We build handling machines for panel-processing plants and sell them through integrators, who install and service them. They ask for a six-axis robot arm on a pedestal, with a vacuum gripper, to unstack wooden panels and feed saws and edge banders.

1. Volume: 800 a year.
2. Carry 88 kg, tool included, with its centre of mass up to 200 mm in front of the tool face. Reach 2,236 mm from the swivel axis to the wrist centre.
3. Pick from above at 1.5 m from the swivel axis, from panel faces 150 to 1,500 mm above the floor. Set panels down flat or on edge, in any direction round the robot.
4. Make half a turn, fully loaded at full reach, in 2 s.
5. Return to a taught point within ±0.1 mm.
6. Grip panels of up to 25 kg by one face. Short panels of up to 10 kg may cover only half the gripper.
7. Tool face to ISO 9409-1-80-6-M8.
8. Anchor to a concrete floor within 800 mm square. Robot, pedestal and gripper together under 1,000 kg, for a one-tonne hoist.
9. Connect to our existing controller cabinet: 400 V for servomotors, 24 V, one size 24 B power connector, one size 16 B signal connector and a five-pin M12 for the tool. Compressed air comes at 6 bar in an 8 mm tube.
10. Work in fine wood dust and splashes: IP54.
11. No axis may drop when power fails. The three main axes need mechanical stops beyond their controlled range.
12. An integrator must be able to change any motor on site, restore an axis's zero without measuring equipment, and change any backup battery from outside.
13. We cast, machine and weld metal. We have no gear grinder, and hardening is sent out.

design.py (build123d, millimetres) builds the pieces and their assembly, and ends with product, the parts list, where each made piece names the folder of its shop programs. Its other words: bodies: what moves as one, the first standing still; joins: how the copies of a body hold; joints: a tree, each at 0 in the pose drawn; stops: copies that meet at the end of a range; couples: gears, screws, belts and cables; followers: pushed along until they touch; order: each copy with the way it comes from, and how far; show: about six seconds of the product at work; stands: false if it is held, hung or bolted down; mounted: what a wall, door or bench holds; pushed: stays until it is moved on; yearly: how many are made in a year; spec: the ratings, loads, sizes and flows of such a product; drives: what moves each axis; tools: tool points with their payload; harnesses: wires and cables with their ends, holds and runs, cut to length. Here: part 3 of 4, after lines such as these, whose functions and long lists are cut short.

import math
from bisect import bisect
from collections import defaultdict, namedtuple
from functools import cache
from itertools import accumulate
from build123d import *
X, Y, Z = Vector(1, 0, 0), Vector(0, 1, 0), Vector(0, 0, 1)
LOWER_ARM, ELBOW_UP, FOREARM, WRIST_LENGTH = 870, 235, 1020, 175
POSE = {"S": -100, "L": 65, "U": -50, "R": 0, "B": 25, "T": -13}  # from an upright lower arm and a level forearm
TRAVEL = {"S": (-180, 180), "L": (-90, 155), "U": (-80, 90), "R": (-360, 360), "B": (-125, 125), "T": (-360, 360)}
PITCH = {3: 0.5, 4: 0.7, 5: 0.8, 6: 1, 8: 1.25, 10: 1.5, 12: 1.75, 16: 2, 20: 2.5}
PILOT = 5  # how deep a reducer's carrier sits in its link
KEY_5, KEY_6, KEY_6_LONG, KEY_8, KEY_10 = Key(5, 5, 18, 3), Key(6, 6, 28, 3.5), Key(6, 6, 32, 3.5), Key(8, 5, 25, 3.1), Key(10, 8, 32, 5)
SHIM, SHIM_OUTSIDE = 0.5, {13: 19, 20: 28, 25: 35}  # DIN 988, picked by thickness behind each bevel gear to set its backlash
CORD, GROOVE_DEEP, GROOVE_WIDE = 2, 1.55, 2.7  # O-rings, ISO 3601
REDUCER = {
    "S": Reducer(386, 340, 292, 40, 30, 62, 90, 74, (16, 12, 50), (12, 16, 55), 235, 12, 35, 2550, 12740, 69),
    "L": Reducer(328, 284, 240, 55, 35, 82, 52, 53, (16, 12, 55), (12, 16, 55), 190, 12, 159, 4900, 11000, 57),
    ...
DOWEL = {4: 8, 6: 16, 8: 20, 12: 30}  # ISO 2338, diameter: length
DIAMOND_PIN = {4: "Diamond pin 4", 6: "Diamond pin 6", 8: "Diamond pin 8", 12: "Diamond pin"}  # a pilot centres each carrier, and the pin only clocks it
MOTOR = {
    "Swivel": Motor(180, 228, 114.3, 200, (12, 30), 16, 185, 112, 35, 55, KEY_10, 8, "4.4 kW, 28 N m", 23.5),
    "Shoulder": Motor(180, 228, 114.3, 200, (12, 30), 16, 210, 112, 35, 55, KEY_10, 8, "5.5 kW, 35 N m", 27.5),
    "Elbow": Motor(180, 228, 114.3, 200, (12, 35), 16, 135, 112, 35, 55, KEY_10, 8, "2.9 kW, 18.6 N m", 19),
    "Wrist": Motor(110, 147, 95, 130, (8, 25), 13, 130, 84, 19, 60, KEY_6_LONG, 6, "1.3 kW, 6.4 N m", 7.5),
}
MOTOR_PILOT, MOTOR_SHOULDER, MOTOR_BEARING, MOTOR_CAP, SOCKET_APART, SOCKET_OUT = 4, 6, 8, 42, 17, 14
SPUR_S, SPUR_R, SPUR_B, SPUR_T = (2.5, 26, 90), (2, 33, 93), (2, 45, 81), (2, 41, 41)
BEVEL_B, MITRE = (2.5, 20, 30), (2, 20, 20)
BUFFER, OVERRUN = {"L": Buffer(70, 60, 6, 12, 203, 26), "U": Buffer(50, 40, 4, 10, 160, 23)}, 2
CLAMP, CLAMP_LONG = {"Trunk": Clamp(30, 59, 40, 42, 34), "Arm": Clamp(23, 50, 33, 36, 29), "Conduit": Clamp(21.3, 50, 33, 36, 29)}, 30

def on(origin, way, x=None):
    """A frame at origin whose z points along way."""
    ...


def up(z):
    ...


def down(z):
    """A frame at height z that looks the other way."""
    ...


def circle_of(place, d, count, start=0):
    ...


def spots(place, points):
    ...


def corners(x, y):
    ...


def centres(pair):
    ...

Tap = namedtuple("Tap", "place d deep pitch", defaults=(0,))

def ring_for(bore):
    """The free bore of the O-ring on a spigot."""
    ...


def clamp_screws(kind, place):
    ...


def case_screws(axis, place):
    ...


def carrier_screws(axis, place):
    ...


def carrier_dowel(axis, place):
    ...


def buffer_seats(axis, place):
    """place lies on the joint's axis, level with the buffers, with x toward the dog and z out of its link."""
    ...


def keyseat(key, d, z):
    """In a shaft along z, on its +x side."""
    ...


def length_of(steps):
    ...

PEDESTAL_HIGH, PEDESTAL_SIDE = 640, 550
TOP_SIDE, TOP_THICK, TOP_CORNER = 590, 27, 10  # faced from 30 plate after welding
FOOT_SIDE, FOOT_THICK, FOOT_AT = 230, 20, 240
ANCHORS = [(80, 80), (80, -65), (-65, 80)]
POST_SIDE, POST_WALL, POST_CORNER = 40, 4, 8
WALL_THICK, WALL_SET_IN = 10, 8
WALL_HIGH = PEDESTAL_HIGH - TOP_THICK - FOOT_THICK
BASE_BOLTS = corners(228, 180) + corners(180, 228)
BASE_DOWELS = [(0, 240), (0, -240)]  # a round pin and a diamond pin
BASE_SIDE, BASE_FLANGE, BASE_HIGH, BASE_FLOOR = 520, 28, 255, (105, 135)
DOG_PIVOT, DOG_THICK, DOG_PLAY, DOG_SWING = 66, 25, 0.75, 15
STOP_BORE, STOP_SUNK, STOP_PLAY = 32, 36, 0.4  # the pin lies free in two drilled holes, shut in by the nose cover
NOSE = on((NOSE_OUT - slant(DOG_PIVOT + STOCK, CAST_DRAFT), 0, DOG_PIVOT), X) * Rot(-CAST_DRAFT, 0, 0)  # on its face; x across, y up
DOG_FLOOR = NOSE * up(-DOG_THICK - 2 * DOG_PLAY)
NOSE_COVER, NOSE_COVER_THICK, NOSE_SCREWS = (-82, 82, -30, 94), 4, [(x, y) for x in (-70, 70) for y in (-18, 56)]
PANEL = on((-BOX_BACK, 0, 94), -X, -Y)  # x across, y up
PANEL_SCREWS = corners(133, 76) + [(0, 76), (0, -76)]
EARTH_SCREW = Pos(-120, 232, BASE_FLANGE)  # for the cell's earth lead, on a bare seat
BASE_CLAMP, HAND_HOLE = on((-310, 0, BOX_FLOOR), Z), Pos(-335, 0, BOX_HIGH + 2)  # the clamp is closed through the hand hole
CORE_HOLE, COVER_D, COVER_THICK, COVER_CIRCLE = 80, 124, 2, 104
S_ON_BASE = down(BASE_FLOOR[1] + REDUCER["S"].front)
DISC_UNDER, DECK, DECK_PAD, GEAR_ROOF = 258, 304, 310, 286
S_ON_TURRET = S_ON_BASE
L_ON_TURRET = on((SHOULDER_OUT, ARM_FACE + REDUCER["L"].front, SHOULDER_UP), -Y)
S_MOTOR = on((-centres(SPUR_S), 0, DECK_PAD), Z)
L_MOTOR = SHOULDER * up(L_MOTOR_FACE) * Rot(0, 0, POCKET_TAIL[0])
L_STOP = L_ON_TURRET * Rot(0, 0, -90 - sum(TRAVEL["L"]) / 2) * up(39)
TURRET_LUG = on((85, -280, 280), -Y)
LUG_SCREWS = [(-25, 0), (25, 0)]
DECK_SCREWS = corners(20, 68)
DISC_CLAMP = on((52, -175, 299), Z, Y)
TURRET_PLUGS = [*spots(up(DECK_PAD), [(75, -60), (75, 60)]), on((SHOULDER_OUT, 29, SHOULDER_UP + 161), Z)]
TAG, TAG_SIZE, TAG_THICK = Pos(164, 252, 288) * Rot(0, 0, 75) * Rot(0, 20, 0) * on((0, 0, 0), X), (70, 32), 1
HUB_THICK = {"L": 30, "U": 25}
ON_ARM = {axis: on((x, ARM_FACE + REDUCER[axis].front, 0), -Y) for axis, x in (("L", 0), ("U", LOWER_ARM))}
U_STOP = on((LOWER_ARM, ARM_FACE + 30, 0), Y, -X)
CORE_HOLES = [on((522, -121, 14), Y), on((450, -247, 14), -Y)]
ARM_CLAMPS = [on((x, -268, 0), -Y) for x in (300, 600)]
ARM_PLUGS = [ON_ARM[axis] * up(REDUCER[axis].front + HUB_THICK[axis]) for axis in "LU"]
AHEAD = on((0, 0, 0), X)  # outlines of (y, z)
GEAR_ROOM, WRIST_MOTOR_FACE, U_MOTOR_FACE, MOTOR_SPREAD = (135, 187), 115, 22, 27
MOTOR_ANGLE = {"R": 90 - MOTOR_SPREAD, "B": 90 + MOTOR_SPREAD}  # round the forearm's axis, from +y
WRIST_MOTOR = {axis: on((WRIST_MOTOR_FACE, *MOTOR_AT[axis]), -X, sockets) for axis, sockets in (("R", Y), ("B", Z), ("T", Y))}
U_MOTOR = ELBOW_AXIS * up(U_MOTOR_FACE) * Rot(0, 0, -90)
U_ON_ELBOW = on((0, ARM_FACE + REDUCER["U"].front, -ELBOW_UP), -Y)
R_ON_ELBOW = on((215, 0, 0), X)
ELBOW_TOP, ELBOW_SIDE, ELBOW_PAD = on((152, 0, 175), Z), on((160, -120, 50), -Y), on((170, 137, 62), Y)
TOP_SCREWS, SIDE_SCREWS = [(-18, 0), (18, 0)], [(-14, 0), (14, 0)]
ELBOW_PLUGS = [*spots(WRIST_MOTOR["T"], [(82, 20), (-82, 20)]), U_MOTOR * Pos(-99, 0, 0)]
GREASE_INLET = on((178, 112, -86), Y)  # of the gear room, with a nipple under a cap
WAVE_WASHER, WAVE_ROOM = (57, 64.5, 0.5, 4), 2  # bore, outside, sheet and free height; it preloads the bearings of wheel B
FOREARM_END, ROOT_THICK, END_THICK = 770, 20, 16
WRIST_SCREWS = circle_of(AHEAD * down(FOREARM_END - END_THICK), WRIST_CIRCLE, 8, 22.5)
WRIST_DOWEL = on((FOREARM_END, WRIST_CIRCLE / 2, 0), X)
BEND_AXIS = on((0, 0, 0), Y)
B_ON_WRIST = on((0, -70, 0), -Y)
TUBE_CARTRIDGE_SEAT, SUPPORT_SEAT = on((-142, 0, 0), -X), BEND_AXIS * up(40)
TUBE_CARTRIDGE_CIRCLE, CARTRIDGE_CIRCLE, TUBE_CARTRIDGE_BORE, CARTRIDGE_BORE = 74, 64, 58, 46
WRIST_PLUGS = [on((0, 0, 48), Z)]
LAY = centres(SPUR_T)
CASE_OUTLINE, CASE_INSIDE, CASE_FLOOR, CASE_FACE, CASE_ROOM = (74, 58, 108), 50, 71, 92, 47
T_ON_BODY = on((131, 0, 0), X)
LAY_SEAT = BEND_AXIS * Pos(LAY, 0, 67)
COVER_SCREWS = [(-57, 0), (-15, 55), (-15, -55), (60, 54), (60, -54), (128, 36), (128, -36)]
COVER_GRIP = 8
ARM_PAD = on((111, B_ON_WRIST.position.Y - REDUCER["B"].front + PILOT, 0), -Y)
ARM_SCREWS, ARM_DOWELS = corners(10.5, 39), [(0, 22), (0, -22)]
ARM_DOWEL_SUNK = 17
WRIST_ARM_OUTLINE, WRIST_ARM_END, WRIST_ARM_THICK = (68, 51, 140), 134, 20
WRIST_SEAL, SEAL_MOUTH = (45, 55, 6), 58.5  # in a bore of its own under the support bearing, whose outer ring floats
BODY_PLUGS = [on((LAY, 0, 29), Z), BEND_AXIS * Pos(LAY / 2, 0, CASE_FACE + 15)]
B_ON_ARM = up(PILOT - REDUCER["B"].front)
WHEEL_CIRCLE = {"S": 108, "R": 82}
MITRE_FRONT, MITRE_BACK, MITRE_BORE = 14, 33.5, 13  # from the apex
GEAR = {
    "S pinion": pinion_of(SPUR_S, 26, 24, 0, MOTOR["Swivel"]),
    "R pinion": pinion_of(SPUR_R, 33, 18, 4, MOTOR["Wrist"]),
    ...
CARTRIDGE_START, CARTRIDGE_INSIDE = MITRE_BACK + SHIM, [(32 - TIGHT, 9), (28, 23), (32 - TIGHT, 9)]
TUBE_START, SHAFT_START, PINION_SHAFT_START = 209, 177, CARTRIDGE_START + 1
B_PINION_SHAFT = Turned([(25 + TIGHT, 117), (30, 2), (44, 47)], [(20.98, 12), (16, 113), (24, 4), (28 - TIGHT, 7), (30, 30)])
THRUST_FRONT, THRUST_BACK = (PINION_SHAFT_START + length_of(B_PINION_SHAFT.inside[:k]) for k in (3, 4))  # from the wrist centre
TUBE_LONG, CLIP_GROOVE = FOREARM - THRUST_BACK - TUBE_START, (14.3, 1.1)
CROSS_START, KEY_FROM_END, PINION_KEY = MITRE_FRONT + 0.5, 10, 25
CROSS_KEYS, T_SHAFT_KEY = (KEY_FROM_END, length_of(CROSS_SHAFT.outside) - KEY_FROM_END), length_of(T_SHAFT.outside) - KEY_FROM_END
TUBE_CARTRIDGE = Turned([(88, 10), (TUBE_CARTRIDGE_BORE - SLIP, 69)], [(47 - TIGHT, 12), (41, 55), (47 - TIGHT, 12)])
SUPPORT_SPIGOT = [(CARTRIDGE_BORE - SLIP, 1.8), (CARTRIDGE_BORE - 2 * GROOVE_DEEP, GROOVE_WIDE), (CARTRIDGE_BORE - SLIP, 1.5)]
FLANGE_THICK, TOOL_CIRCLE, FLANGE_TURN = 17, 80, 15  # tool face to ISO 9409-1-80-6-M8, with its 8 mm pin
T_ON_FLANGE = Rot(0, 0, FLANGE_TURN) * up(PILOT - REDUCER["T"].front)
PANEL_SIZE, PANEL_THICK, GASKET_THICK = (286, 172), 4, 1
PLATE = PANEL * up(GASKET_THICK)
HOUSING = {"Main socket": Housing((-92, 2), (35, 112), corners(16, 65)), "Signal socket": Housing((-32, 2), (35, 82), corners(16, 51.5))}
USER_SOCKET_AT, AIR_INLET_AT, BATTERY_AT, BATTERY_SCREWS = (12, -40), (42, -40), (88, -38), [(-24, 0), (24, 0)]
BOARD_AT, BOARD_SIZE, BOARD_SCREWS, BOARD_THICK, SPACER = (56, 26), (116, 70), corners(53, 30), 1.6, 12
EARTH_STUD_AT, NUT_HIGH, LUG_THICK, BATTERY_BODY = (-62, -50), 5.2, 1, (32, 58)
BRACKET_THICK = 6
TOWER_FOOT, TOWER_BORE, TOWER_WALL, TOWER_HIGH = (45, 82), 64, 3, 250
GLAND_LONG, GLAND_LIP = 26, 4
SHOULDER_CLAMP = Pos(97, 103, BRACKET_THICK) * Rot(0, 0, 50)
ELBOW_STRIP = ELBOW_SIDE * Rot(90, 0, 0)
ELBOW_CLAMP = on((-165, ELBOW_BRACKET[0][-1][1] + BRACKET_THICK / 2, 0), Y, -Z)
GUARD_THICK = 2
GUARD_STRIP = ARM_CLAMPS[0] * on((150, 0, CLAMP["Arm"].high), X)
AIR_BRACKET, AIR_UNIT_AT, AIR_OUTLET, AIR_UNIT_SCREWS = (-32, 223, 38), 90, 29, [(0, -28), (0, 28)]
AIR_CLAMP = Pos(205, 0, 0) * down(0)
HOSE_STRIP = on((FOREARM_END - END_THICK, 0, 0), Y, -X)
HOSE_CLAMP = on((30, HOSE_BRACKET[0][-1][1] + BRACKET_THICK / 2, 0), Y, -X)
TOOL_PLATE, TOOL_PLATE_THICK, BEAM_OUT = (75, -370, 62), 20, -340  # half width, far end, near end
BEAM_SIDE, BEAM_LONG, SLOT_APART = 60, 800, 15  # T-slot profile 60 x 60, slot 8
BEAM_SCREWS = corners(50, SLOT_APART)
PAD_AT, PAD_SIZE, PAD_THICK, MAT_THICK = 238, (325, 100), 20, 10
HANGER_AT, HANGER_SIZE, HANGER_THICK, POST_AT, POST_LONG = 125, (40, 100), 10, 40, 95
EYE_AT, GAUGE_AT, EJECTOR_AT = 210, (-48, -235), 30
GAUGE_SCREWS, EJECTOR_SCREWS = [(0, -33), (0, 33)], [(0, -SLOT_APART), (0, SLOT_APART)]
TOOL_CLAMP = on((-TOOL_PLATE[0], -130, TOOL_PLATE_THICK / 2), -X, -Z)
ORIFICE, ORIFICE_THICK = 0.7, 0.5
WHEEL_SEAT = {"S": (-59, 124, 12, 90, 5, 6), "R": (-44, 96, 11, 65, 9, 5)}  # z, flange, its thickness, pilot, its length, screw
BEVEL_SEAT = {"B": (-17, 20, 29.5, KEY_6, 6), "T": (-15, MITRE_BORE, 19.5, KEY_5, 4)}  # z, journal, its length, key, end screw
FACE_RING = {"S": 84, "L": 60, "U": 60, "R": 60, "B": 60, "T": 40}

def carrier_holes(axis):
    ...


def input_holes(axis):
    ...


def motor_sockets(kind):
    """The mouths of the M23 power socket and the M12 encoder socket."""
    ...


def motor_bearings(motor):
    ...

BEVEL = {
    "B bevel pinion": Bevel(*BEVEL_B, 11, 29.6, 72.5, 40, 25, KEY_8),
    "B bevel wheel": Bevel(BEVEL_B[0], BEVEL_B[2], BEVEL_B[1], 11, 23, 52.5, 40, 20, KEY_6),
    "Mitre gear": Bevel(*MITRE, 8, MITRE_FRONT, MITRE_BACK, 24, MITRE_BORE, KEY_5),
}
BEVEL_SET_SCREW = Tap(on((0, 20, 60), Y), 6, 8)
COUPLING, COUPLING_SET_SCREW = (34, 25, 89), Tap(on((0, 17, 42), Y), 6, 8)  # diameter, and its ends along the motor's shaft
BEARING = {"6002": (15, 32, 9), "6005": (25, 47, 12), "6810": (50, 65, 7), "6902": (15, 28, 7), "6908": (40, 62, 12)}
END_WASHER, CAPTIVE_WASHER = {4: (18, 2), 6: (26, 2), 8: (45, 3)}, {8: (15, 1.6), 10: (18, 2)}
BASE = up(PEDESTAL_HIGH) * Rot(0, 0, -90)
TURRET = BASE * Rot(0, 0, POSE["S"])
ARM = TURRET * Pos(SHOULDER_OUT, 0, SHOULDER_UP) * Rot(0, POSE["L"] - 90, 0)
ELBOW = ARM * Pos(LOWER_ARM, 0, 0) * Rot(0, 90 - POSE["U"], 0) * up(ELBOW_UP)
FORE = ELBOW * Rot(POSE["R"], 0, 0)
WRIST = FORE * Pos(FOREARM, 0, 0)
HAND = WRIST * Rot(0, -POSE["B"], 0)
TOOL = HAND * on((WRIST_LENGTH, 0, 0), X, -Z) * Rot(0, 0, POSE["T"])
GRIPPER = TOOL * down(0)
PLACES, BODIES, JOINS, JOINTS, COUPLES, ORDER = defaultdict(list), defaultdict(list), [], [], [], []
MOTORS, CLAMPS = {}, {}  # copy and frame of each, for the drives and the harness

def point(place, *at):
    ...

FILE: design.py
def heading(place, way=Z):
    return [round(v, 6) for v in (place * Pos(way)).position - place.position]


def fit(piece, place, body):
    PLACES[piece].append(place)
    BODIES[body].append(f"{piece}-{len(PLACES[piece])}")
    return BODIES[body][-1]


def hinge(name, carrier, body, place):
    JOINTS.append({"name": name, "type": "hinge", "on": carrier, "moves": body, "at": point(place), "axis": heading(place)})
    if name in TRAVEL:
        JOINTS[-1]["range"] = [end - POSE[name] for end in TRAVEL[name]]


def geared(follows, drive, ratio, between, **more):
    COUPLES.append({"follows": follows, "drive": drive, "ratio": ratio, "between": between, **more})


class Bench:
    """The steps of one sub-assembly. Each piece comes down the z of its frame, or of side if that is given."""

    def __init__(self, name=None):
        self.name, self.steps = name, [] if name else ORDER

    def step(self, copies, side, travel):
        self.steps.append({"put": copies, "from": heading(side), "travel": travel} if self.steps else {"put": copies})
        return copies

    def put(self, piece, place, body, travel=60, side=None, press=None):
        copy = self.step([fit(piece, place, body)], side or place, travel)[0]
        if press:
            JOINS.append([copy, press, "press"])
        return copy

    def several(self, piece, places, body, travel=60):
        return self.step([fit(piece, p, body) for p in places], places[0], travel)

    def screws(self, size, length, places, body, singly=False, kind="Screw"):
        """Class 12.9, set with medium thread locker; in aluminium, tightened to the preload of class 8.8."""
        for some in [[p] for p in places] if singly else [places]:
            self.several(f"{kind} M{size}x{length}", some, body, length + 2)

    def take(self, group, side, travel):
        ORDER.append({"group": group.name, "steps": group.steps})
        self.step(["@" + group.name], side, travel)

    def bearing(self, name, place, outer, inner, side=None, travel=130):
        """outer and inner are (body, the copy that the ring is pressed to, or None if it slides)."""
        rings = [fit(f"Bearing {name} {ring}", place, body) for ring, (body, _) in (("outer", outer), ("inner", inner))]
        JOINS.extend([ring, seat, "press"] for ring, (_, seat) in zip(rings, (outer, inner)) if seat)
        self.step(rings, side or place, travel)

    def key(self, key, d, place, z, body, shaft):
        self.put(f"Key {key.wide}x{key.high}x{key.long}", place * keyseat(key, d, z).place, body, 8, press=shaft)

    def shim(self, gear, apex, body):
        self.put(f"Shim {BEVEL[gear].bore}", apex * down(BEVEL[gear].back + SHIM), body)

    def end_screw(self, size, length, place, body):
        self.put(f"End washer M{size}", place, body, 10)
        self.screws(size, length, [place * up(END_WASHER[size][1])], body)

    def plugs(self, link, places, body):
        for p in places:
            self.put("Grease plug", link * p, body, 10)

    def clamp(self, name, kind, place, body):
        CLAMPS[name] = self.put(f"{kind} clamp", place, body, 10), place * up(CLAMP[kind].high / 2)
        return kind, place, body

    def close(self, kind, place, body, length):
        self.several(f"Screw M6x{length}", clamp_screws(kind, place * up(CLAMP[kind].grip)), body, length + 10)

    def cover(self, place, body):
        """On liquid sealant."""
        self.put("Core cover", place, body, 20)
        self.screws(5, 10, circle_of(place * up(COVER_THICK), COVER_CIRCLE, 4, 45), body)


def reducer_unit(axis, case, carrier, fixed, moving, shaft, rotor):
    """A reducer with its O-rings and diamond pin; case, carrier and shaft are frames, fixed, moving and rotor their bodies."""
    unit, bench = REDUCER[axis], Bench(f"reducer {axis}")
    parts = [fit(f"Reducer {axis} case", case, fixed), fit(f"Reducer {axis} carrier", carrier, moving), fit(f"Reducer {axis} gears", carrier, moving), fit(f"Reducer {axis} input", shaft, rotor)]
    bench.step(parts[:3] if axis in "LU" else parts, case, 0)  # the input gears of L and U come loose, and go in with their motors
    bench.put(f"O ring {ring_for(unit.spigot)}", case * up(-6), fixed, unit.back, case * down(0))
    bench.put(f"O ring {FACE_RING[axis]}", carrier * up(unit.front - GROOVE_DEEP / 2), moving, 10)
    pin = carrier_dowel(axis, carrier) * up(-DOWEL[unit.dowel] / 2) * Rot(0, 0, 90)  # its lands lie along the bolt circle
    bench.put(DIAMOND_PIN[unit.dowel], pin, moving, 20, press=parts[1])
    joint = next(j for j in JOINTS if j["name"] == axis)
    sense = round(Vector(joint["axis"]).dot(Vector(heading(case)))) * (1 if joint["moves"] == moving else -1)
    geared(rotor, axis, sense * unit.ratio, [parts[3], parts[2]], unit=True)
    return bench


def mount_case(bench, group, axis, case, body):
    bench.take(group, case, 200)
    bench.screws(*REDUCER[axis].case_screws[1:], case_screws(axis, case * up(REDUCER[axis].thick)), body)


def bolt_carrier(bench, axis, carrier, thick, body):
    bench.screws(*REDUCER[axis].carrier_screws[1:], carrier_screws(axis, carrier * up(REDUCER[axis].front + thick)), body, axis == "R", "Washer screw" if axis in "RB" else "Screw")


def mount_motor(bench, axis, kind, seat, shaft, body, pinion=None):
    """seat: the frame of the face that takes the motor; shaft: the rotor's frame, with its key toward +x."""
    motor, place, rotor, unit = MOTOR[kind], seat * down(0), f"{axis} rotor", Bench(f"motor {axis}")
    runs_in = "B rotor with R" if axis == "B" else body
    parts = unit.step([*[fit(f"{kind} motor {part}", place, body) for part in ("housing", "stator", "brake", "encoder")],
                       *[fit(f"{kind} motor bearing", place * up(z), runs_in) for z in motor_bearings(motor)], fit(f"{kind} motor rotor", shaft, rotor)], place, 0)
    MOTORS[axis] = parts, [place * mouth for mouth in motor_sockets(kind)]
    if axis == "B":
        hinge(runs_in, body, runs_in, shaft * up(-motor.thick / 2))
    if axis != "T":
        hinge(rotor, runs_in, rotor, shaft * up(-motor.thick / 2))
    unit.put(f"O ring {round(motor.pilot + 5, -1):.0f}", place * up(-GROOVE_DEEP / 2), body, 70)
    unit.key(motor.key, motor.shaft, shaft, motor.reach - 19, rotor, parts[-1])
    if pinion == "Coupling":
        unit.put(pinion, shaft, rotor)
        unit.put("Set screw", shaft * on((0, motor.shaft / 2 + 6, COUPLING_SET_SCREW.place.position.Z), Y), rotor, 10)
    elif pinion:
        unit.put(pinion, shaft * up(MOTOR_SHOULDER), rotor)
        unit.end_screw(motor.end_screw, 20, shaft * up(motor.reach + 1), rotor)
    else:
        unit.step([f"Reducer {axis} input-1"], shaft, 60)
        unit.screws(motor.end_screw, 30, [shaft * up(motor.reach + 12)], rotor)
    bench.take(unit, seat, 300)
    bench.screws(*motor.screw, circle_of(seat * up(motor.thick), motor.circle, 4, 45), body)


def build_pedestal(line):
    quarters = [Rot(0, 0, 90 * k) for k in range(4)]
    corner = (PEDESTAL_SIDE - POST_SIDE) / 2
    feet = line.several("Pedestal foot", [q * Pos(FOOT_AT, FOOT_AT, 0) for q in quarters], "base")
    posts = line.several("Pedestal post", [q * Pos(corner, corner, FOOT_THICK) for q in quarters], "base")
    walls = line.step([fit("Pedestal wall", q * on((PEDESTAL_SIDE / 2 - WALL_SET_IN - WALL_THICK, 0, FOOT_THICK + WALL_HIGH / 2), X), "base") for q in quarters], Pos(), WALL_HIGH)
    top = line.put("Pedestal top", BASE * up(-TOP_THICK), "base")
    for k in range(4):  # MAG fillet welds
        JOINS.extend([a, b, "weld"] for a, b in ((posts[k], feet[k]), (walls[k], posts[k]), (walls[k], posts[k - 1]), (walls[k], feet[k]), (walls[k], feet[k - 1]), (walls[k], top), (posts[k], top)))
    line.several("Anchor", [p for foot in PLACES["Pedestal foot"] for p in spots(foot * up(FOOT_THICK), ANCHORS)], "base")
    for pin, place in zip(("Dowel 12", "Diamond pin"), spots(BASE * up(-DOWEL[12] / 2), BASE_DOWELS)):
        line.put(pin, place, "base", press=top)


def base_with_stop():
    bench, floor = Bench("base with stop"), BASE * DOG_FLOOR
    bench.put("Base", BASE, "base")
    bench.put("Stop pin", floor * up(-STOP_SUNK), "base", 70)
    bench.put("Stop dog", floor * up(DOG_PLAY) * Rot(0, 0, -DOG_SWING), "dog", 30)
    bench.put("Nose cover", BASE * NOSE, "base", 20)
    bench.screws(6, 16, spots(BASE * NOSE * up(NOSE_COVER_THICK), NOSE_SCREWS), "base")
    hinge("S stop", "base", "dog", floor * up(DOG_PLAY + DOG_THICK / 2))
    JOINTS[-1].update(range=[0, 2 * DOG_SWING], holds_by="load")
    return bench


def build_swivel(line):
    hinge("S", "base", "turret", BASE * up(S_ON_BASE.position.Z))
    case, carrier = TURRET * S_ON_TURRET, BASE * S_ON_BASE
    hinge("S input", "turret", "S input", case * up(-18))
    reducer = reducer_unit("S", case, carrier, "turret", "base", case, "S input")
    wheel = case * down(WHEEL_SEAT["S"][0])
    reducer.put("S wheel", wheel, "S input")
    reducer.screws(6, 30, circle_of(wheel * up(20), WHEEL_CIRCLE["S"], 6), "S input")
    bench = Bench("swivel")  # built upside down
    turret = bench.put("Turret", TURRET, "turret")
    bench.put("Lip seal 70", TURRET * down(GEAR_ROOF + 10), "turret", 120, press=turret)
    mount_case(bench, reducer, "S", case, "turret")
    bench.take(base_with_stop(), carrier, 130)
    bolt_carrier(bench, "S", carrier, BASE_FLOOR[1] - BASE_FLOOR[0], "base")
    bench.put("Cable tube", BASE * up(BASE_FLOOR[0] - 5), "base", 310, carrier, "Base-1")
    line.take(bench, BASE, 60)
    for p in spots(BASE * up(BASE_FLANGE), BASE_BOLTS):
        line.put("Washer M20", p, "base", 20)
        line.screws(20, 55, [p * up(3)], "base")
    mount_motor(line, "S", "Swivel", TURRET * S_MOTOR, TURRET * S_MOTOR * down(0) * Rot(0, 0, 180 / SPUR_S[1]), "turret", "S pinion")
    geared("S rotor", "S input", -SPUR_S[2] / SPUR_S[1], ["S pinion-1", "S wheel-1"])


def mount_stop(bench, axis, place, body):
    for seat in buffer_seats(axis, place):
        bench.put(f"Buffer {axis}", seat, body, BUFFER[axis].stud + 2)


def drive_in_line(bench, axis, kind, case, seat, housing):
    """Reducer and motor of the shoulder or the elbow."""
    shaft = seat * down(0)
    mount_case(bench, reducer_unit(axis, case, ARM * ON_ARM[axis], housing, "lower arm", shaft, f"{axis} rotor"), axis, case, housing)
    mount_motor(bench, axis, kind, seat, shaft, housing)


def build_shoulder(line):
    hinge("L", "turret", "lower arm", TURRET * L_ON_TURRET * down(0))
    drive_in_line(line, "L", "Shoulder", TURRET * L_ON_TURRET, TURRET * L_MOTOR, "turret")
    mount_stop(line, "L", TURRET * L_STOP, "turret")
    JOINS.append([line.put("Rating plate", TURRET * TAG, "turret", 10), "Turret-1", "glue"])
    line.plugs(TURRET, TURRET_PLUGS, "turret")
    bench = Bench("lower arm")
    bench.put("Lower arm", ARM, "lower arm")
    mount_stop(bench, "U", ARM * U_STOP, "lower arm")
    for p in CORE_HOLES:
        bench.cover(ARM * p, "lower arm")
    bench.plugs(ARM, ARM_PLUGS, "lower arm")
    line.take(bench, ARM * ON_ARM["L"], 200)
    bolt_carrier(line, "L", ARM * ON_ARM["L"], HUB_THICK["L"], "lower arm")


def toward_motor(axis, x):
    """A frame on the forearm's axis whose x points to that motor."""
    return ELBOW * AHEAD * up(x) * Rot(0, 0, MOTOR_ANGLE[axis])


def build_elbow(line):
    hinge("U", "lower arm", "elbow", ELBOW * U_ON_ELBOW)
    hinge("R", "elbow", "forearm", ELBOW * R_ON_ELBOW)
    case, shaft = ELBOW * R_ON_ELBOW, toward_motor("R", R_ON_ELBOW.position.X)
    hinge("R input", "elbow", "R input", shaft * up(-13))
    reducer = reducer_unit("R", case, FORE * R_ON_ELBOW, "elbow", "forearm", shaft, "R input")
    wheel = shaft * down(WHEEL_SEAT["R"][0])
    wheels = Bench("wheels R and B")  # wheel R lies on the anvil; a split spacer under wheel B pushes on the outer ring
    r_wheel = wheels.put("R wheel", wheel, "R input")
    hub, start = Bench("wheel B"), toward_motor("B", GEAR_ROOM[0] - 7)
    b_wheel = hub.put("B wheel", start, "B tube")
    hub.bearing("6810", start, ("elbow", None), ("B tube", b_wheel), wheel)
    hub.bearing("6810", start * up(27), ("R input", r_wheel), ("B tube", b_wheel))
    wheels.take(hub, wheel, 130)
    reducer.take(wheels, wheel, 130)
    reducer.several("Screw M5x20", circle_of(wheel * up(10.5), WHEEL_CIRCLE["R"], 6), "R input")  # through the holes of wheel B
    bench = Bench("elbow")
    bench.put("Elbow", ELBOW, "elbow")
    bench.put("Wave washer", start * up(-WAVE_ROOM - 0.1), "elbow", 140)
    mount_case(bench, reducer, "R", case, "elbow")
    for axis, pair in (("R", SPUR_R), ("B", SPUR_B)):
        mount_motor(bench, axis, "Wrist", ELBOW * WRIST_MOTOR[axis], toward_motor(axis, WRIST_MOTOR_FACE) * Pos(centres(pair), 0, 0), "elbow", f"{axis} pinion")
    geared("R rotor", "R input", -SPUR_R[2] / SPUR_R[1], ["R pinion-1", "R wheel-1"])
    geared("B rotor", "B tube", SPUR_B[2] / SPUR_B[1], ["B pinion-1", "B wheel-1"])
    geared("B rotor with R", "R", -SPUR_B[2] / SPUR_B[1], ["B pinion-1", "B wheel-1"])  # the wheel rides on the forearm, so motor B follows axis R too
    mount_motor(bench, "T", "Wrist", ELBOW * WRIST_MOTOR["T"], T_LINE * up(WRIST_MOTOR_FACE), "elbow", "Coupling")
    drive_in_line(bench, "U", "Elbow", ELBOW * U_ON_ELBOW, ELBOW * U_MOTOR, "elbow")
    bench.plugs(ELBOW, ELBOW_PLUGS, "elbow")
    bench.put("Grease nipple", ELBOW * GREASE_INLET, "elbow", 10)
    line.take(bench, ELBOW * U_MOTOR, 100)
    bolt_carrier(line, "U", ARM * ON_ARM["U"], HUB_THICK["U"], "lower arm")
    line.put("Forearm", FORE, "forearm", 40, FORE * AHEAD)
    bolt_carrier(line, "R", FORE * R_ON_ELBOW, ROOT_THICK, "forearm")


# Each bevel gear stands on its apex, turned so that its teeth are in mesh.
T_PINION = WRIST * on((0, 0, 0), -X, Y) * Rot(0, 0, 180 / MITRE[1] + POSE["B"])
T_LINE = T_PINION * down(FOREARM)
B_PINION = toward_motor("B", FOREARM) * down(0)

B_BEVEL = WRIST * on((0, 0, 0), -Y, -X) * Rot(0, 0, (180 - (180 - MOTOR_ANGLE["B"]) * BEVEL_B[1]) / BEVEL_B[2])
T_BEVEL = HAND * on((LAY, 0, 0), X, Y) * Rot(0, 0, 180 / MITRE[1])


def long_shafts():
    """The pinion shaft and tube of axis B in their cartridge, and the shaft of axis T inside them."""
    bench, start, inner = Bench("long shafts"), toward_motor("B", TUBE_START), T_LINE * up(SHAFT_START)
    nose = B_PINION * up(PINION_SHAFT_START)
    shoulder = nose * down(B_PINION_SHAFT.outside[0][1])
    outer = bench.put("B pinion shaft", nose, "B tube")
    bench.bearing("6005", shoulder, ("forearm", "Tube cartridge-1"), ("B tube", outer))
    cartridge = bench.put("Tube cartridge", WRIST * TUBE_CARTRIDGE_SEAT * down(10), "forearm", 130)
    bench.bearing("6005", shoulder * up(length_of(TUBE_CARTRIDGE.inside[:2])), ("forearm", cartridge), ("B tube", outer))
    cup, _ = bench.step([fit("Needle bearing", nose, "B tube"), fit("Needle cage", nose, "T rotor with B")], start, 20)
    JOINS.append([cup, outer, "press"])
    spindle = Bench("shaft T")
    shaft = spindle.put("T shaft", inner, "T rotor")
    spindle.put("Circlip 15", T_PINION * up(THRUST_BACK), "T rotor", THRUST_BACK, start)
    spindle.bearing("6902", T_PINION * up(THRUST_FRONT), ("B tube", outer), ("T rotor", shaft), start, THRUST_BACK)
    spindle.put("Circlip 15", T_PINION * down(THRUST_FRONT), "T rotor", THRUST_BACK)
    bench.take(spindle, nose, 200)
    bench.put("B tube", start, "B tube", TUBE_LONG + 40, nose, outer)
    bench.shim("Mitre gear", T_PINION, "T rotor")
    bench.key(KEY_5, MITRE_BORE, inner, T_SHAFT_KEY, "T rotor", shaft)
    bench.shim("B bevel pinion", B_PINION, "B tube")
    bench.key(KEY_8, 25, nose, PINION_KEY, "B tube", outer)
    bench.put("B bevel pinion", B_PINION, "B tube", 60, start, outer)
    bench.put("Set screw", B_PINION * on((0, 12.5 + 6, BEVEL_SET_SCREW.place.position.Z), Y), "B tube", 10)
    bench.put("Mitre gear", T_PINION, "T rotor", 25, start, shaft)
    bench.end_screw(4, 12, T_PINION * down(MITRE_FRONT), "T rotor")
    hinge("B tube", "forearm", "B tube", shoulder * down(6))
    hinge("T rotor with B", "forearm", "T rotor with B", nose * up(6))
    hinge("T rotor", "T rotor with B", "T rotor", nose * up(6))
    return bench


def cross_cartridge(piece, apex, link, body):
    """A short shaft with its mitre gear, on two bearings in a cartridge."""
    bench, start, cartridge = Bench(body), apex * up(CROSS_START), f"{piece}-1"
    shaft = bench.put("Cross shaft", start, body)
    bench.bearing("6002", apex * up(CARTRIDGE_START), (link, cartridge), (body, shaft), apex * down(0))
    bench.put(piece, (apex if link == "wrist" else WRIST * BEND_AXIS) * up(CARTRIDGE_START), link, 70)
    bench.bearing("6002", apex * up(CARTRIDGE_START + length_of(CARTRIDGE_INSIDE[:2])), (link, cartridge), (body, shaft))
    bench.shim("Mitre gear", apex, body)
    for z in CROSS_KEYS:
        bench.key(KEY_5, MITRE_BORE, start, z, body, shaft)
    mitre = bench.put("Mitre gear", apex, body, 25, apex * down(0), shaft)
    bench.end_screw(4, 12, apex * down(MITRE_FRONT), body)
    hinge(body, "wrist", body, apex * up(CARTRIDGE_START + 4.5))
    return bench, mitre


def bevel_reducer(axis, case, carrier, fixed, moving, gear, apex):
    z, journal, long, key, screw = BEVEL_SEAT[axis]
    shaft, body = apex * up(BEVEL[gear].back + SHIM - z), f"{axis} input"
    hinge(body, fixed, body, shaft * up(-9))
    bench = reducer_unit(axis, case, carrier, fixed, moving, shaft, body)
    bench.shim(gear, apex, body)
    bench.key(key, journal, shaft, z - long / 2, body, f"Reducer {axis} input-1")
    bevel = bench.put(gear, apex, body, 35, apex * down(0), f"Reducer {axis} input-1")
    bench.end_screw(screw, {4: 12, 6: 16}[screw], apex * down(BEVEL[gear].front), body)
    return bench, bevel


def build_wrist(line):
    hinge("B", "forearm", "wrist", WRIST * B_ON_WRIST)
    hinge("T", "wrist", "tool", HAND * T_ON_BODY)
    bench, across, lay = Bench("wrist"), HAND * BEND_AXIS, HAND * BEND_AXIS * Pos(LAY, 0, 0)
    bench.put("Wrist base", WRIST, "forearm")
    bench.take(long_shafts(), B_PINION, 260)
    bench.screws(5, 20, circle_of(WRIST * TUBE_CARTRIDGE_SEAT * up(10), TUBE_CARTRIDGE_CIRCLE, 4, 45), "forearm")
    support, cross_mitre = cross_cartridge("Support cartridge", across, "forearm", "cross shaft")
    support.put(f"O ring {ring_for(CARTRIDGE_BORE)}", across * down(CARTRIDGE_START + length_of(SUPPORT_SPIGOT[:2]) - GROOVE_WIDE / 2), "forearm", 35)
    bench.take(support, across, 50)
    bench.screws(5, 12, circle_of(WRIST * SUPPORT_SEAT * up(3), CARTRIDGE_CIRCLE, 4, 45), "forearm")
    reducer, b_bevel = bevel_reducer("B", WRIST * B_ON_WRIST, HAND * B_ON_WRIST, "forearm", "wrist", "B bevel wheel", B_BEVEL)
    mount_case(bench, reducer, "B", WRIST * B_ON_WRIST, "forearm")
    body = bench.put("Wrist body", HAND, "wrist", 210, across)
    bench.put("Lip seal 45", across * up(SEAL_MOUTH - WRIST_SEAL[2]), "wrist", press=body)
    bench.bearing("6908", across * up(CASE_FLOOR - 12), ("wrist", None), ("forearm", "Support cartridge-1"))
    bench.put("Circlip 40", across * up(CASE_FLOOR), "forearm", 30)
    layshaft, lay_mitre = cross_cartridge("Lay cartridge", lay, "wrist", "layshaft")
    bench.take(layshaft, across, 90)
    bench.screws(5, 12, circle_of(HAND * LAY_SEAT * up(3), CARTRIDGE_CIRCLE, 4, 45), "wrist")
    seat, gears = CARTRIDGE_START + length_of(CARTRIDGE_INSIDE), []
    for k, (apex, shaft) in enumerate(((across, "cross shaft"), (lay, "layshaft"))):
        gears.append(bench.put("Wrist gear", apex * up(seat), shaft, 30, press=f"Cross shaft-{k + 1}"))
        bench.end_screw(4, 12, apex * up(seat + length_of(GEAR["Wrist gear"].blank.outside)), shaft)
    bench.put("Wrist cover", across * up(CASE_FACE), "wrist")  # on liquid sealant
    bench.screws(5, 20, spots(across * up(CASE_FACE + COVER_GRIP), COVER_SCREWS), "wrist")
    pad = HAND * ARM_PAD
    for pin, place in zip(("Dowel 12", "Diamond pin"), spots(pad * up(-ARM_DOWEL_SUNK), ARM_DOWELS)):
        bench.put(pin, place, "wrist", press=body)
    arm = HAND * B_ON_WRIST * B_ON_ARM.inverse()
    bench.put("Wrist arm", arm, "wrist")
    bolt_carrier(bench, "B", HAND * B_ON_WRIST, WRIST_ARM_THICK - PILOT, "wrist")
    bench.screws(10, 45, spots(pad * up(WRIST_ARM_THICK), ARM_SCREWS), "wrist", kind="Washer screw")
    flange = TOOL * up(-FLANGE_THICK)
    reducer, t_bevel = bevel_reducer("T", HAND * T_ON_BODY, flange * T_ON_FLANGE, "wrist", "tool", "Mitre gear", T_BEVEL)
    mount_case(bench, reducer, "T", HAND * T_ON_BODY, "wrist")
    pinned = Bench("flange with pin")  # pressed on the anvil
    plate = pinned.put("Tool flange", flange, "tool")
    pinned.put("Dowel 8", TOOL * Pos(0, TOOL_CIRCLE / 2, -8), "tool", 20, press=plate)
    bench.take(pinned, flange, 60)
    bolt_carrier(bench, "T", flange * T_ON_FLANGE, FLANGE_THICK - PILOT - 6.5, "tool")
    bench.plugs(WRIST, WRIST_PLUGS, "forearm")
    bench.plugs(HAND, BODY_PLUGS, "wrist")
    bench.plugs(arm, [up(WRIST_ARM_THICK)], "wrist")
    geared("B tube", "B input", -BEVEL_B[2] / BEVEL_B[1], ["B bevel pinion-1", b_bevel])
    geared("layshaft", "T input", -1, [lay_mitre, t_bevel])
    geared("cross shaft", "layshaft", -1, gears)
    geared("T rotor", "cross shaft", -1, ["Mitre gear-1", cross_mitre])
    geared("T rotor with B", "B", 1, ["Mitre gear-1", cross_mitre])  # the cross shaft swings with the wrist, so motor T follows axis B too
    bench.put("Dowel 6", FORE * WRIST_DOWEL * down(DOWEL[6] / 2), "forearm", 20, press="Wrist base-1")
    line.take(bench, FORE * AHEAD, 620)  # on liquid sealant; spline B enters its cone 14 mm before spline T, as hand and flange are rocked
    line.put("Hose bracket", FORE * HOSE_STRIP, "forearm", 60, FORE)
    under_bracket = sorted(WRIST_SCREWS, key=lambda p: p.position.Z)
    line.screws(8, 35, [FORE * p for p in under_bracket[:-2]], "forearm", True, "Washer screw")
    line.screws(8, 40, [FORE * p * up(BRACKET_THICK) for p in under_bracket[-2:]], "forearm")


BOARD = BASE * PLATE * Pos(*BOARD_AT, 0) * down(-SPACER)


def build_wiring(line):
    closed_later = [(*line.clamp("base", "Trunk", BASE * BASE_CLAMP, "base"), 45)]
    line.steps[-1] = {"put": line.steps[-1]["put"], "path": [[0, 0, 30], [0, 250, 0]]}  # through the mouth of the connector box
    tower, foot = Bench("cable tower"), TURRET * up(DECK_PAD + BRACKET_THICK)
    JOINS.append([tower.put("Tower foot", TURRET * up(DECK_PAD), "turret"), tower.put("Tower tube", foot, "turret"), "weld"])
    line.take(tower, foot, 420)  # on liquid sealant
    line.screws(8, 16, spots(foot, DECK_SCREWS), "turret")
    gland = line.put("Trunk gland", foot * up(TOWER_HIGH), "turret", 40, press="Tower tube-1")
    CLAMPS["tower"] = gland, foot * on((0, 0, TOWER_HIGH + (GLAND_LIP - GLAND_LONG) / 2), X, Z)
    for piece, place, side, screws, clamp, kind, at, body in (
        ("Shoulder bracket", TURRET * TURRET_LUG, TURRET * TURRET_LUG, LUG_SCREWS, "shoulder", "Arm", SHOULDER_CLAMP, "turret"),
        ("Elbow bracket", ELBOW * ELBOW_STRIP, ELBOW * ELBOW_SIDE, SIDE_SCREWS, "elbow", "Arm", ELBOW_CLAMP, "elbow"),
        ("Air bracket", ELBOW * ELBOW_TOP, ELBOW * ELBOW_TOP, TOP_SCREWS, "air", "Conduit", AIR_CLAMP, "elbow"),
    ):
        line.put(piece, place, body, 15, side)
        line.screws(8, 16, spots(side * up(BRACKET_THICK), screws), body)
        closed_later.append((*line.clamp(clamp, kind, place * at, body), CLAMP[kind].grip + BRACKET_THICK))
    closed_later.append((*line.clamp("disc", "Arm", TURRET * DISC_CLAMP, "turret"), 40))
    for name, place in zip(("arm low", "arm high"), ARM_CLAMPS):
        line.clamp(name, "Arm", ARM * place, "lower arm")
    closed_later.append((*line.clamp("forearm", "Conduit", FORE * HOSE_STRIP * HOSE_CLAMP, "forearm"), 35))
    air = ELBOW * ELBOW_TOP * Pos(AIR_UNIT_AT, 0, BRACKET_THICK)
    line.put("Air unit", air, "elbow")
    line.screws(6, 12, spots(air * up(6), AIR_UNIT_SCREWS), "elbow")
    bench, plate = Bench("connector panel"), BASE * PLATE
    face = plate * up(PANEL_THICK)
    bench.put("Connector plate", plate, "base")
    for piece, (at, _, screws) in HOUSING.items():
        bench.put(piece, face * Pos(*at), "base")
        bench.screws(4, 8, spots(face * Pos(*at, 4), screws), "base")
    for piece, at in (("User socket", USER_SOCKET_AT), ("Air inlet", AIR_INLET_AT)):
        bench.put(piece, face * Pos(*at), "base")
        bench.put("Panel nut", plate * Pos(*at) * down(0), "base")
    bench.screws(6, 20, [face * Pos(*EARTH_STUD_AT)], "base")
    for z in (0, NUT_HIGH + LUG_THICK):
        bench.put("Nut M6", plate * Pos(*EARTH_STUD_AT) * down(-z), "base", 20)
    battery = face * Pos(*BATTERY_AT)
    bench.put("Battery", battery, "base")
    bench.screws(4, 8, spots(battery * up(4), BATTERY_SCREWS), "base")
    bench.several("Spacer", spots(BOARD * up(-SPACER), BOARD_SCREWS), "base")
    bench.screws(3, 8, spots(face * Pos(*BOARD_AT), BOARD_SCREWS), "base")
    bench.put("Encoder board", BOARD, "base")
    bench.screws(3, 8, spots(BOARD * up(BOARD_THICK), BOARD_SCREWS), "base")
    line.put("Panel gasket", BASE * PANEL, "base")
    line.take(bench, plate, 90)
    line.screws(6, 12, spots(face, PANEL_SCREWS), "base")
    line.screws(8, 16, [BASE * EARTH_SCREW], "base", kind="Washer screw")
    for clamp in closed_later:  # once the harness lies in them
        line.close(*clamp)
    line.cover(BASE * HAND_HOLE, "base")
    line.put("Cable guard", ARM * GUARD_STRIP, "lower arm", 50, ARM * ARM_CLAMPS[0])
    line.screws(6, 45, [p for place in ARM_CLAMPS for p in clamp_screws("Arm", ARM * place * up(CLAMP["Arm"].high + GUARD_THICK))], "lower arm")


TOOL_PLATE_AT = GRIPPER * up(3 - TOOL_PLATE_THICK)
BEAM_TOP = TOOL_PLATE_AT * Pos(0, BEAM_OUT, 0)
EJECTOR = BEAM_TOP * on((EJECTOR_AT, -BEAM_SIDE / 2, -BEAM_SIDE / 2), -Y)
PADS = [BEAM_TOP * Pos(x, 0, -BEAM_SIDE - HANGER_THICK - POST_LONG - PAD_THICK) for x in (-PAD_AT, PAD_AT)]


def build_gripper(line):
    bench = Bench("gripper")
    hangers = [BEAM_TOP * Pos(x + dx, 0, 0) * down(-BEAM_SIDE) for x in (-PAD_AT, PAD_AT) for dx in (-HANGER_AT, HANGER_AT)]
    slots, eyes = [(0, -SLOT_APART), (0, SLOT_APART)], spots(BEAM_TOP, [(-EYE_AT, SLOT_APART), (EYE_AT, SLOT_APART)])
    bench.put("Beam", BEAM_TOP * on((0, 0, -BEAM_SIDE / 2), X), "tool")
    nuts = [*spots(BEAM_TOP, BEAM_SCREWS), *eyes, *spots(EJECTOR, EJECTOR_SCREWS), *[p for hanger in hangers for p in spots(hanger, slots)]]
    bench.step([fit("Slot nut", p, "tool") for p in nuts], BEAM_TOP * AHEAD, BEAM_LONG)
    bench.several("Hanger", hangers, "tool")
    bench.screws(6, 18, [p for hanger in hangers for p in spots(hanger * up(HANGER_THICK), slots)], "tool")
    posts = [p for hanger in hangers for p in spots(hanger * up(HANGER_THICK), [(0, -POST_AT), (0, POST_AT)])]
    bench.several("Hanger post", posts, "tool")
    bench.screws(8, 25, [p * down(-HANGER_THICK) for p in posts], "tool")
    for pad in PADS:
        below = pad * down(0)
        plate = bench.put("Suction plate", pad, "tool", 30, below)
        bench.screws(8, 25, spots(below * up(-9), corners(HANGER_AT, POST_AT)), "tool")
        orifices = bench.put("Orifice plate", below, "tool", 20)
        JOINS.extend([[orifices, plate, "glue"], [bench.put("Foam mat", below * up(ORIFICE_THICK), "tool", 20), orifices, "glue"]])
        bench.put("Pad fitting", pad * up(PAD_THICK), "tool", 15)
    bench.several("Eye bolt", eyes, "tool", 15)
    bench.put("Ejector", EJECTOR, "tool")
    bench.screws(6, 18, spots(EJECTOR * up(10), EJECTOR_SCREWS), "tool")
    bench.put("Tool plate", TOOL_PLATE_AT, "tool")
    bench.screws(6, 28, spots(BEAM_TOP * up(TOOL_PLATE_THICK), BEAM_SCREWS), "tool")
    gauge = TOOL_PLATE_AT * Pos(*GAUGE_AT, TOOL_PLATE_THICK)
    bench.put("Vacuum gauge", gauge, "tool")
    bench.screws(6, 16, spots(gauge * up(5), GAUGE_SCREWS), "tool")
    bench.close(*bench.clamp("tool", "Conduit", TOOL_PLATE_AT * TOOL_CLAMP, "tool"), 40)
    line.take(bench, TOOL, 20)
    line.screws(8, 28, circle_of(TOOL_PLATE_AT * down(0), TOOL_CIRCLE, 6), "tool")


for build in (build_pedestal, build_swivel, build_shoulder, build_elbow, build_wrist, build_wiring, build_gripper):
    build(Bench())


# ---------------------------------------------------------------- wiring
# The controller stands in a cabinet of its own, and its cables end at the sockets on the base.
#   400 V three-phase from six servo amplifiers, which limit the current: the main socket to the M23 plug of each motor; rated S 17 A, L 21 A, U 12 A, R, B and T 6 A.
#   Earth: a core to each motor, and so to turret and elbow; one to the stud on the connector plate; the cell's lead to the screw on the base.
#   24 V, 0.8 A from six brake outputs: the main socket to the same plugs; the brakes close without it.
#   24 V, 0.3 A: the signal socket to the encoder board, whose fused 5 V, 1 A rail and 3.6 V battery reach each encoder by a screened cable
#     with its data pair; the pairs go on through the signal socket to the amplifiers.
#   Screens: each encoder cable's drain goes from the encoder's case to the board, whose screws earth it on the plate, and on through the signal socket.
#   24 V, 0.2 A and air at 6 bar: user socket and air inlet to the air unit on the elbow, and on to the ejector's two valves and vacuum switch.
#   The stop buttons on cabinet and pendant drop the amplifiers' contactors and the brake supply; the arm has no stop button and no fan.

PHASES = {"S": ("4 mm2 silicone", 17), "L": ("4 mm2 silicone", 21), "U": ("2.5 mm2 silicone", 12), "R": ("1 mm2", 6), "B": ("1 mm2", 6), "T": ("1 mm2", 6)}  # wire, A
USER_CORES = [("IO_24V", "brown"), ("SUCK", "white"), ("IO_0V", "blue"), ("HELD", "black"), ("BLOW", "grey")]  # pins 1 to 5 of an M12, IEC 61076-2-101
M23_PINS = {"U": 1, "V": 2, "PE": 3, "BK+": 4, "BK-": 5, "W": 6}  # 3 is the leading earth contact
# The main socket's frame takes six modules: two of 4 x 40 A (with the frame's earth as pin 9), two of 8 x 16 A, one of 12 x 10 A and a blank
Modules = namedtuple("Modules", "y pins amps mm2 lead")
MODULES = {"power": Modules(-30, 9, 40, 6, 215), "light power": Modules(0, 16, 16, 4, 225), "brakes": Modules(24, 12, 10, 2.5, 240)}


def end(copy, by, place, **more):
    return {"on": copy, "by": by, "at": point(place), "out": heading(place), "row": heading(place, Y), **more}


def clamps(*names):
    return {name: {"by": CLAMPS[name][0], "at": point(CLAMPS[name][1]), "along": heading(CLAMPS[name][1], X)} for name in names}


def breakout(link, at, way):
    return {"at": point(link, *at), "along": heading(link, Vector(way).normalized())}


def led(link, *points):
    return [point(link, *p) for p in points]


def covered(cover, *via):
    return {"via": list(via), "cover": cover}


def hose(start, finish, d=8, colour="blue"):
    return {"kind": f"{colour} PU hose", "d": d, "from": start, "to": finish}


def user_cable(start, finish):
    return {"kind": "5x0.25 robot cable", "d": 5, "from": start, "to": finish, "cores": [[net, str(k + 1), str(k + 1), colour, 0.2] for k, (net, colour) in enumerate(USER_CORES)]}


def arm_harness():
    inside = lambda at, deep: BASE * PLATE * Pos(*at) * down(-deep)
    air = ELBOW * ELBOW_TOP * Pos(AIR_UNIT_AT, 0, BRACKET_THICK)
    x, y = HOUSING["Main socket"].at
    free = {name: iter(range(1, m.pins + 1)) for name, m in MODULES.items()}
    ends = {**{name: end("Connector plate-1", f"heavy-duty {m.pins}", inside((x, y + m.y), 8), drawn="Main socket-1", amps=m.amps, mm2=m.mm2) for name, m in MODULES.items()},
            "earth": {**end("Nut M6-1", "ring M6", inside(EARTH_STUD_AT, NUT_HIGH)), "out": [0, 0, 1], "row": heading(BASE * PLATE, -Z)},
            "user": end("User socket-1", "solder", inside(USER_SOCKET_AT, 15), pitch=2), "inlet": end("Air inlet-1", "fitting", inside(AIR_INLET_AT, 15)),
            "air": end("Air unit-1", "fitting", air * on((-46, -10, 30), -X)), "io": end("Air unit-1", "M12 5", air * on((-46, 10, 30), -X))}
    wires, cables = [["PE", "power.9", "earth.1", "6 mm2 flex green-yellow"]], [hose("inlet", "air", colour="black"), user_cable("user", "io")]
    for k, (axis, (size, amps)) in enumerate(PHASES.items()):
        (housing, *_), (power, encoder) = MOTORS[axis]
        mark, angled = f"marker sleeve {axis}", {"exit": [0, 0, 1], "row": heading(power, X)} if axis == "S" else {}
        ends.update({f"motor {axis}": end(housing, "M23 6", power, keyed=mark, **angled), f"encoder {axis}": end(housing, "M12 8", encoder, keyed=mark, **angled),
                     f"board {axis}": {"board": "Encoder board-1", "ref": f"J{k + 3}", "keyed": mark}})
        cores = [*[(phase, size, colour, amps) for phase, colour in zip("UVW", ("red", "white", "black"))], ("PE", size, "green-yellow", 0),
                 ("BK+", "0.5 mm2", "orange", 0.8), ("BK-", "0.5 mm2", "grey", 0.8)]
        for net, wire, colour, load in cores:
            module = "brakes" if net.startswith("BK") else "power" if amps > MODULES["light power"].amps else "light power"
            wires.append([f"{axis}_{net}", f"{module}.{next(free[module])}", f"motor {axis}.{M23_PINS[net]}", f"{wire} flex 600 V {colour}", load])
        pairs = zip(("+5V", "GND", "VBAT", "GND", f"{axis}_DP", f"{axis}_DN"), ("red", "black", "orange", "brown", "blue", "white"))
        cables.append({"kind": "6x0.14 screened twisted-pair robot cable, white", "d": 5, "from": f"board {axis}", "to": f"encoder {axis}",
                       "cores": [*[[net, str(n + 1), str(n + 1), colour, 0.12] for n, (net, colour) in enumerate(pairs)], ["SCREEN", "7", "8", "screen", 0]]})
    holds = {**clamps("base", "tower", "disc", "shoulder", "arm low", "arm high", "elbow"), "turret": breakout(TURRET, (0, 0, 580), Z),
             "top": breakout(ELBOW, (-95, -140, 215), (-0.2, 1, 0.2)), "side": breakout(ELBOW, (-105, 130, 170), (0, 1, -0.5))}
    runs = [
        ["power", 190, *led(BASE, (-385, 75, 135), (-425, 60, 125)), "earth"],
        *[covered("sleeve", name, m.lead, "base") for name, m in MODULES.items()],
        ["user", 190, "base"], ["inlet", 190, "base"], *[[f"board {axis}", 225, *led(BASE, (-375, -105, 85)), "base"] for axis in PHASES],
        # Here the leads lie loose side by side, and are gripped with S at its zero: each twists by 375 degrees a metre at most
        ["base", 880, *led(BASE, (-110, 0, 36), (-30, 0, 62), (0, 0, 140), (0, 0, 280), (0, 0, 450)), "tower", 25, "turret"],
        covered("sleeve", "turret", 150, *led(TURRET, (-30, 29, 622)), "motor S"),
        ["turret", 215, *led(TURRET, (-42, 38, 630), (-85, 75, 590)), "encoder S"],
        covered("sleeve", "turret", 500, *led(TURRET, (30, 35, 625), (60, 80, 560), (80, 140, 440), (135, 195, 375), (195, 235, 385)), "motor L"),
        ["turret", 490, *led(TURRET, (25, 40, 630), (55, 90, 565), (75, 150, 460), (130, 200, 405), (195, 235, 420)), "encoder L"],
        covered("sleeve", "turret", 545, *led(TURRET, (20, 0, 625), (60, 0, 640), (118, -5, 575), (95, -20, 470), (62, -60, 385), (52, -115, 332)), "disc",
                335, *led(TURRET, (50, -240, 325), (50, -305, 328), (92, -345, 312), (140, -318, 335)), "shoulder",
                575, *led(ARM, (0, -385, 20)), "arm low", 302, "arm high", 620, *led(ARM, (LOWER_ARM - 10, -350, -20)), "elbow",
                260, *led(ELBOW, (-20, -250, 130), (-65, -205, 190)), "top", 290, "side"),
        covered("sleeve", "top", 205, *led(ELBOW, (-105, -85, 250), (-70, -60, 285)), "motor B"),
        ["top", 195, *led(ELBOW, (-105, -85, 240), (-70, -50, 260)), "encoder B"],
        ["top", 410, *led(ELBOW, (-75, -115, 290), (40, -60, 255), (130, -15, 213)), "air"],
        ["top", 390, *led(ELBOW, (-95, -30, 225), (-20, 10, 220), (80, 10, 210)), "io"],
        covered("sleeve", "side", 205, *led(ELBOW, (-100, 200, 135), (-65, 230, 120)), "motor R"),
        ["side", 190, *led(ELBOW, (-100, 185, 135), (-65, 205, 110)), "encoder R"],
        covered("sleeve", "side", 265, *led(ELBOW, (-100, 195, 100), (-60, 180, 30)), "motor T"),
        ["side", 285, *led(ELBOW, (-105, 180, 90), (-60, 160, 5)), "encoder T"],
        covered("sleeve", "side", 360, *led(ELBOW, (-105, 220, 90), (-40, 205, -20)), "motor U"),
        ["side", 410, *led(ELBOW, (-115, 225, 85), (-25, 215, -35)), "encoder U"],
    ]
    service = {"signal": end("Signal socket-1", "lead", inside(HOUSING["Signal socket"].at, 8), pitch=3), "controller": {"board": "Encoder board-1", "ref": "J1"}}
    signals = [("+24V", "red", 0.3), ("GND", "black", 0.3), *[(f"{axis}_{pole}", colour, 0.02) for axis in PHASES for pole, colour in (("DP", "blue"), ("DN", "white"))], ("SCREEN", "grey", 0)]
    return [
        {"name": "Arm", "after": "Panel gasket-1", "ends": ends, "holds": holds, "runs": runs, "wires": wires, "cables": cables},
        {"name": "Signals", "after": "Encoder board-1", "ends": service, "runs": [covered("twisted", "signal", 135, *led(BASE, (-395, 5, 110)), "controller")],
         "wires": [[net, f"signal.{k + 1}", f"controller.{k + 1}", f"AWG24 {colour}", amps] for k, (net, colour, amps) in enumerate(signals)]},
        {"name": "Battery", "after": "Encoder board-1", "ends": {"cell": end("Battery-1", "lead", inside(BATTERY_AT, BATTERY_BODY[1] - PANEL_THICK), pitch=3), "backup": {"board": "Encoder board-1", "ref": "J2"}},
         "runs": [covered("twisted", "cell", 140, *led(BASE, (-385, -105, 95), (-410, -102, 138)), "backup")],
         "wires": [["CELL", "cell.1", "backup.1", "AWG24 red", 0.01], ["GND", "cell.2", "backup.2", "AWG24 black", 0.01]]},
        # The conduit's slack for axes R and T bows out to the far side
        # It follows B alone from end to end, and the whole turn of T while B is between -90 and 60. Bent further, this gripper can
        # squeeze it against the forearm, so there the controller must bar T from turning.
        {"name": "Dress pack", "holds": {**clamps("air", "forearm", "tool"), "gripper": breakout(BEAM_TOP, (EJECTOR_AT, 50, -160), (0, -1, -0.6))},
         "ends": {"outlet": end("Air unit-1", "fitting", air * on((AIR_OUTLET, -10, 0), -Z)), "feed": end("Air unit-1", "M12 5", air * on((AIR_OUTLET, 10, 0), -Z), exit=heading(air, X)),
                  "supply": end("Ejector-1", "fitting", EJECTOR * on((-11, -95, 22), -Y)), "valves": end("Ejector-1", "M12 5", EJECTOR * on((11, -95, 22), -Y, Z), exit=heading(EJECTOR, -Z))},
         "runs": [["outlet", 120, "air"], ["feed", 85, "air"], ["gripper", 125, "supply"], ["gripper", 105, "valves"],
                  covered("conduit 16", "air", 780, *led(ELBOW, (425, -110, 120), (545, -290, 60), (650, -100, 100)), "forearm",
                          1120, *led(ELBOW, (880, -50, 150), (950, -160, 240), (1050, -170, 290), (1060, -20, 270), (1060, 110, 200)), "tool", 290, "gripper")],
         "cables": [hose("outlet", "supply", colour="black"), user_cable("feed", "valves")]},
    ]


def vacuum_hose(name, d, port, copy, mouth, long, points):
    return {"name": name, "ends": {"ejector": end("Ejector-1", "fitting", EJECTOR * port), "far": end(copy, "fitting", mouth)},
            "runs": [["ejector", long, *led(BEAM_TOP, *points), "far"]], "cables": [hose("ejector", "far", d)]}


HARNESSES = [
    *arm_harness(),
    *[vacuum_hose(f"Vacuum {k + 1}", 8, on((34 * side, -55, 22), X * side), f"Pad fitting-{k + 1}", PADS[k] * up(PAD_THICK + 22), long, [(125 * side, -66, -88), (205 * side, -30, -95)])
      for k, (side, long) in enumerate(((-1, 290), (1, 230)))],
    vacuum_hose("Gauge line", 4, on((-24, 18, 30), -X), "Vacuum gauge-1", PLACES["Vacuum gauge"][0] * on((8, 0, 13), X), 245, [(-22, -55, 15), (-12, 10, 42), (-5, 80, 35)]),
]
# ---------------------------------------------------------------- pieces

BLUE, STAND_BLUE = "#1a45c8 paint", "#1650b4 paint"
IRON, ALLOY, PLATE_ALLOY, MILD, GEAR_STEEL = "ductile iron", "aluminium A356", "aluminium 6061-T6", "mild steel S235", "alloy steel 42CrMo4"
MADE = {
    (MILD, STAND_BLUE): ["Pedestal foot", "Pedestal post", "Pedestal wall", "Pedestal top"],
    ("cast iron", BLUE): ["Base"],
    (IRON, BLUE): ["Turret", "Lower arm"],
    (ALLOY, BLUE): ["Elbow", "Forearm", "Wrist base", "Wrist body", "Wrist cover"],  # heat-treated to T6
    (PLATE_ALLOY, BLUE): ["Wrist arm"],
    (GEAR_STEEL, "steel"): [*GEAR, "B tube", "B pinion shaft", "Cross shaft"],  # bought tempered to 30 HRC
    ("steel C45", "ground steel"): ["T shaft"],
    ("steel C45", "blackened steel"): ["Cable tube", "Tube cartridge", "Support cartridge", "Lay cartridge", "Stop pin"],
    ("steel C45", "nickel"): ["Tool flange"],
    (MILD, BLUE): ["Core cover", "Nose cover", "Tower foot", "Tower tube", "Shoulder bracket", "Elbow bracket", "Cable guard"],
    ("structural steel S355", BLUE): ["Stop dog"],
    ("stainless steel 304", "steel"): ["Orifice plate", "Rating plate"],
    (MILD, "zinc steel"): ["Connector plate", "Air bracket", "Hose bracket"],
    ("rubber NBR", "black rubber"): ["Panel gasket"],
    ("FR4", "green"): ["Encoder board"],
    (PLATE_ALLOY, "aluminium"): ["Tool plate", "Hanger", "Hanger post", "Suction plate"],
    ("aluminium 6063-T6", "aluminium"): ["Beam"],
    ("foam", "black rubber"): ["Foam mat"],
}


def bought(name, material, finish, grams, holes=(), male=None, **more):
    threads = [{"male": False, "d": h.d, "pitch": h.pitch or PITCH[h.d], "from": point(h.place), "to": point(h.place, 0, 0, -h.deep)} for h in holes]
    if male:
        d, pitch, long = male
        threads.append({"male": True, "d": d, "pitch": pitch, "from": [0, 0, 0], "to": [0, 0, -long]})
    return {"bought": name, "material": material, "finish": finish, "grams": round(grams, 1), **({"threads": threads} if threads else {}), **more}


PIECES = {name: {"folder": name.lower().replace(" ", "_"), "material": material, "finish": finish} for (material, finish), names in MADE.items() for name in names}
for axis, unit in REDUCER.items():
    name = f"cycloidal reducer {unit.flange} x {unit.back + unit.front}, {unit.ratio} to 1, {unit.torque} N m, with seal and main bearings for {unit.moment} N m" + ", hollow" * (axis in WHEEL_SEAT)
    inside = {"L": 0.01, "R": 0.07}.get(axis, 0.03)
    for part, share, finish, holes in (("case", 0.49 - inside, BLUE, ()), ("carrier", 0.38, "steel", carrier_holes(axis)), ("gears", 0.13, "steel", ()), ("input", inside, "steel", input_holes(axis))):
        PIECES[f"Reducer {axis} {part}"] = bought(name, "alloy steel", finish, 1000 * unit.kg * share, holes)
for kind, motor in MOTOR.items():
    name = f"AC servo motor 400 V, {motor.rating}, frame {motor.side}, with shaft seal, 24 V brake and absolute encoder"
    for part, share, material, finish in (("housing", 0.2, "aluminium", "black paint"), ("stator", 0.39, "copper", "copper"), ("rotor", 0.25, "steel", "steel"),
                                          ("brake", 0.14, "steel", "zinc steel"), ("bearing", 0.005, "steel", "ground steel"), ("encoder", 0.01, "aluminium", "black plastic")):
        PIECES[f"{kind} motor {part}"] = bought(name, material, finish, 1000 * motor.kg * share, [Tap(up(motor.reach), motor.end_screw, 22)] * (part == "rotor"))
for number, (bore, outside, wide) in BEARING.items():
    sealed = ", 2RS" * (number in ("6005", "6810", "6902"))  # these keep the grease of elbow and wrist out of the forearm
    for ring in ("outer", "inner"):
        PIECES[f"Bearing {number} {ring}"] = bought(f"deep groove ball bearing {number}, {bore} x {outside} x {wide}, C3{sealed}", "bearing steel", "ground steel", (outside**2 - bore**2) * wide / 470)
for name, gear in BEVEL.items():
    PIECES[name] = bought(f"hardened bevel gear, module {gear.module}, {gear.teeth} teeth, bore {gear.bore} with keyway {gear.key.wide} P9", "alloy steel", "blackened steel",
                          {"B bevel pinion": 290, "B bevel wheel": 450, "Mitre gear": 75}[name], [BEVEL_SET_SCREW] * (name == "B bevel pinion"))
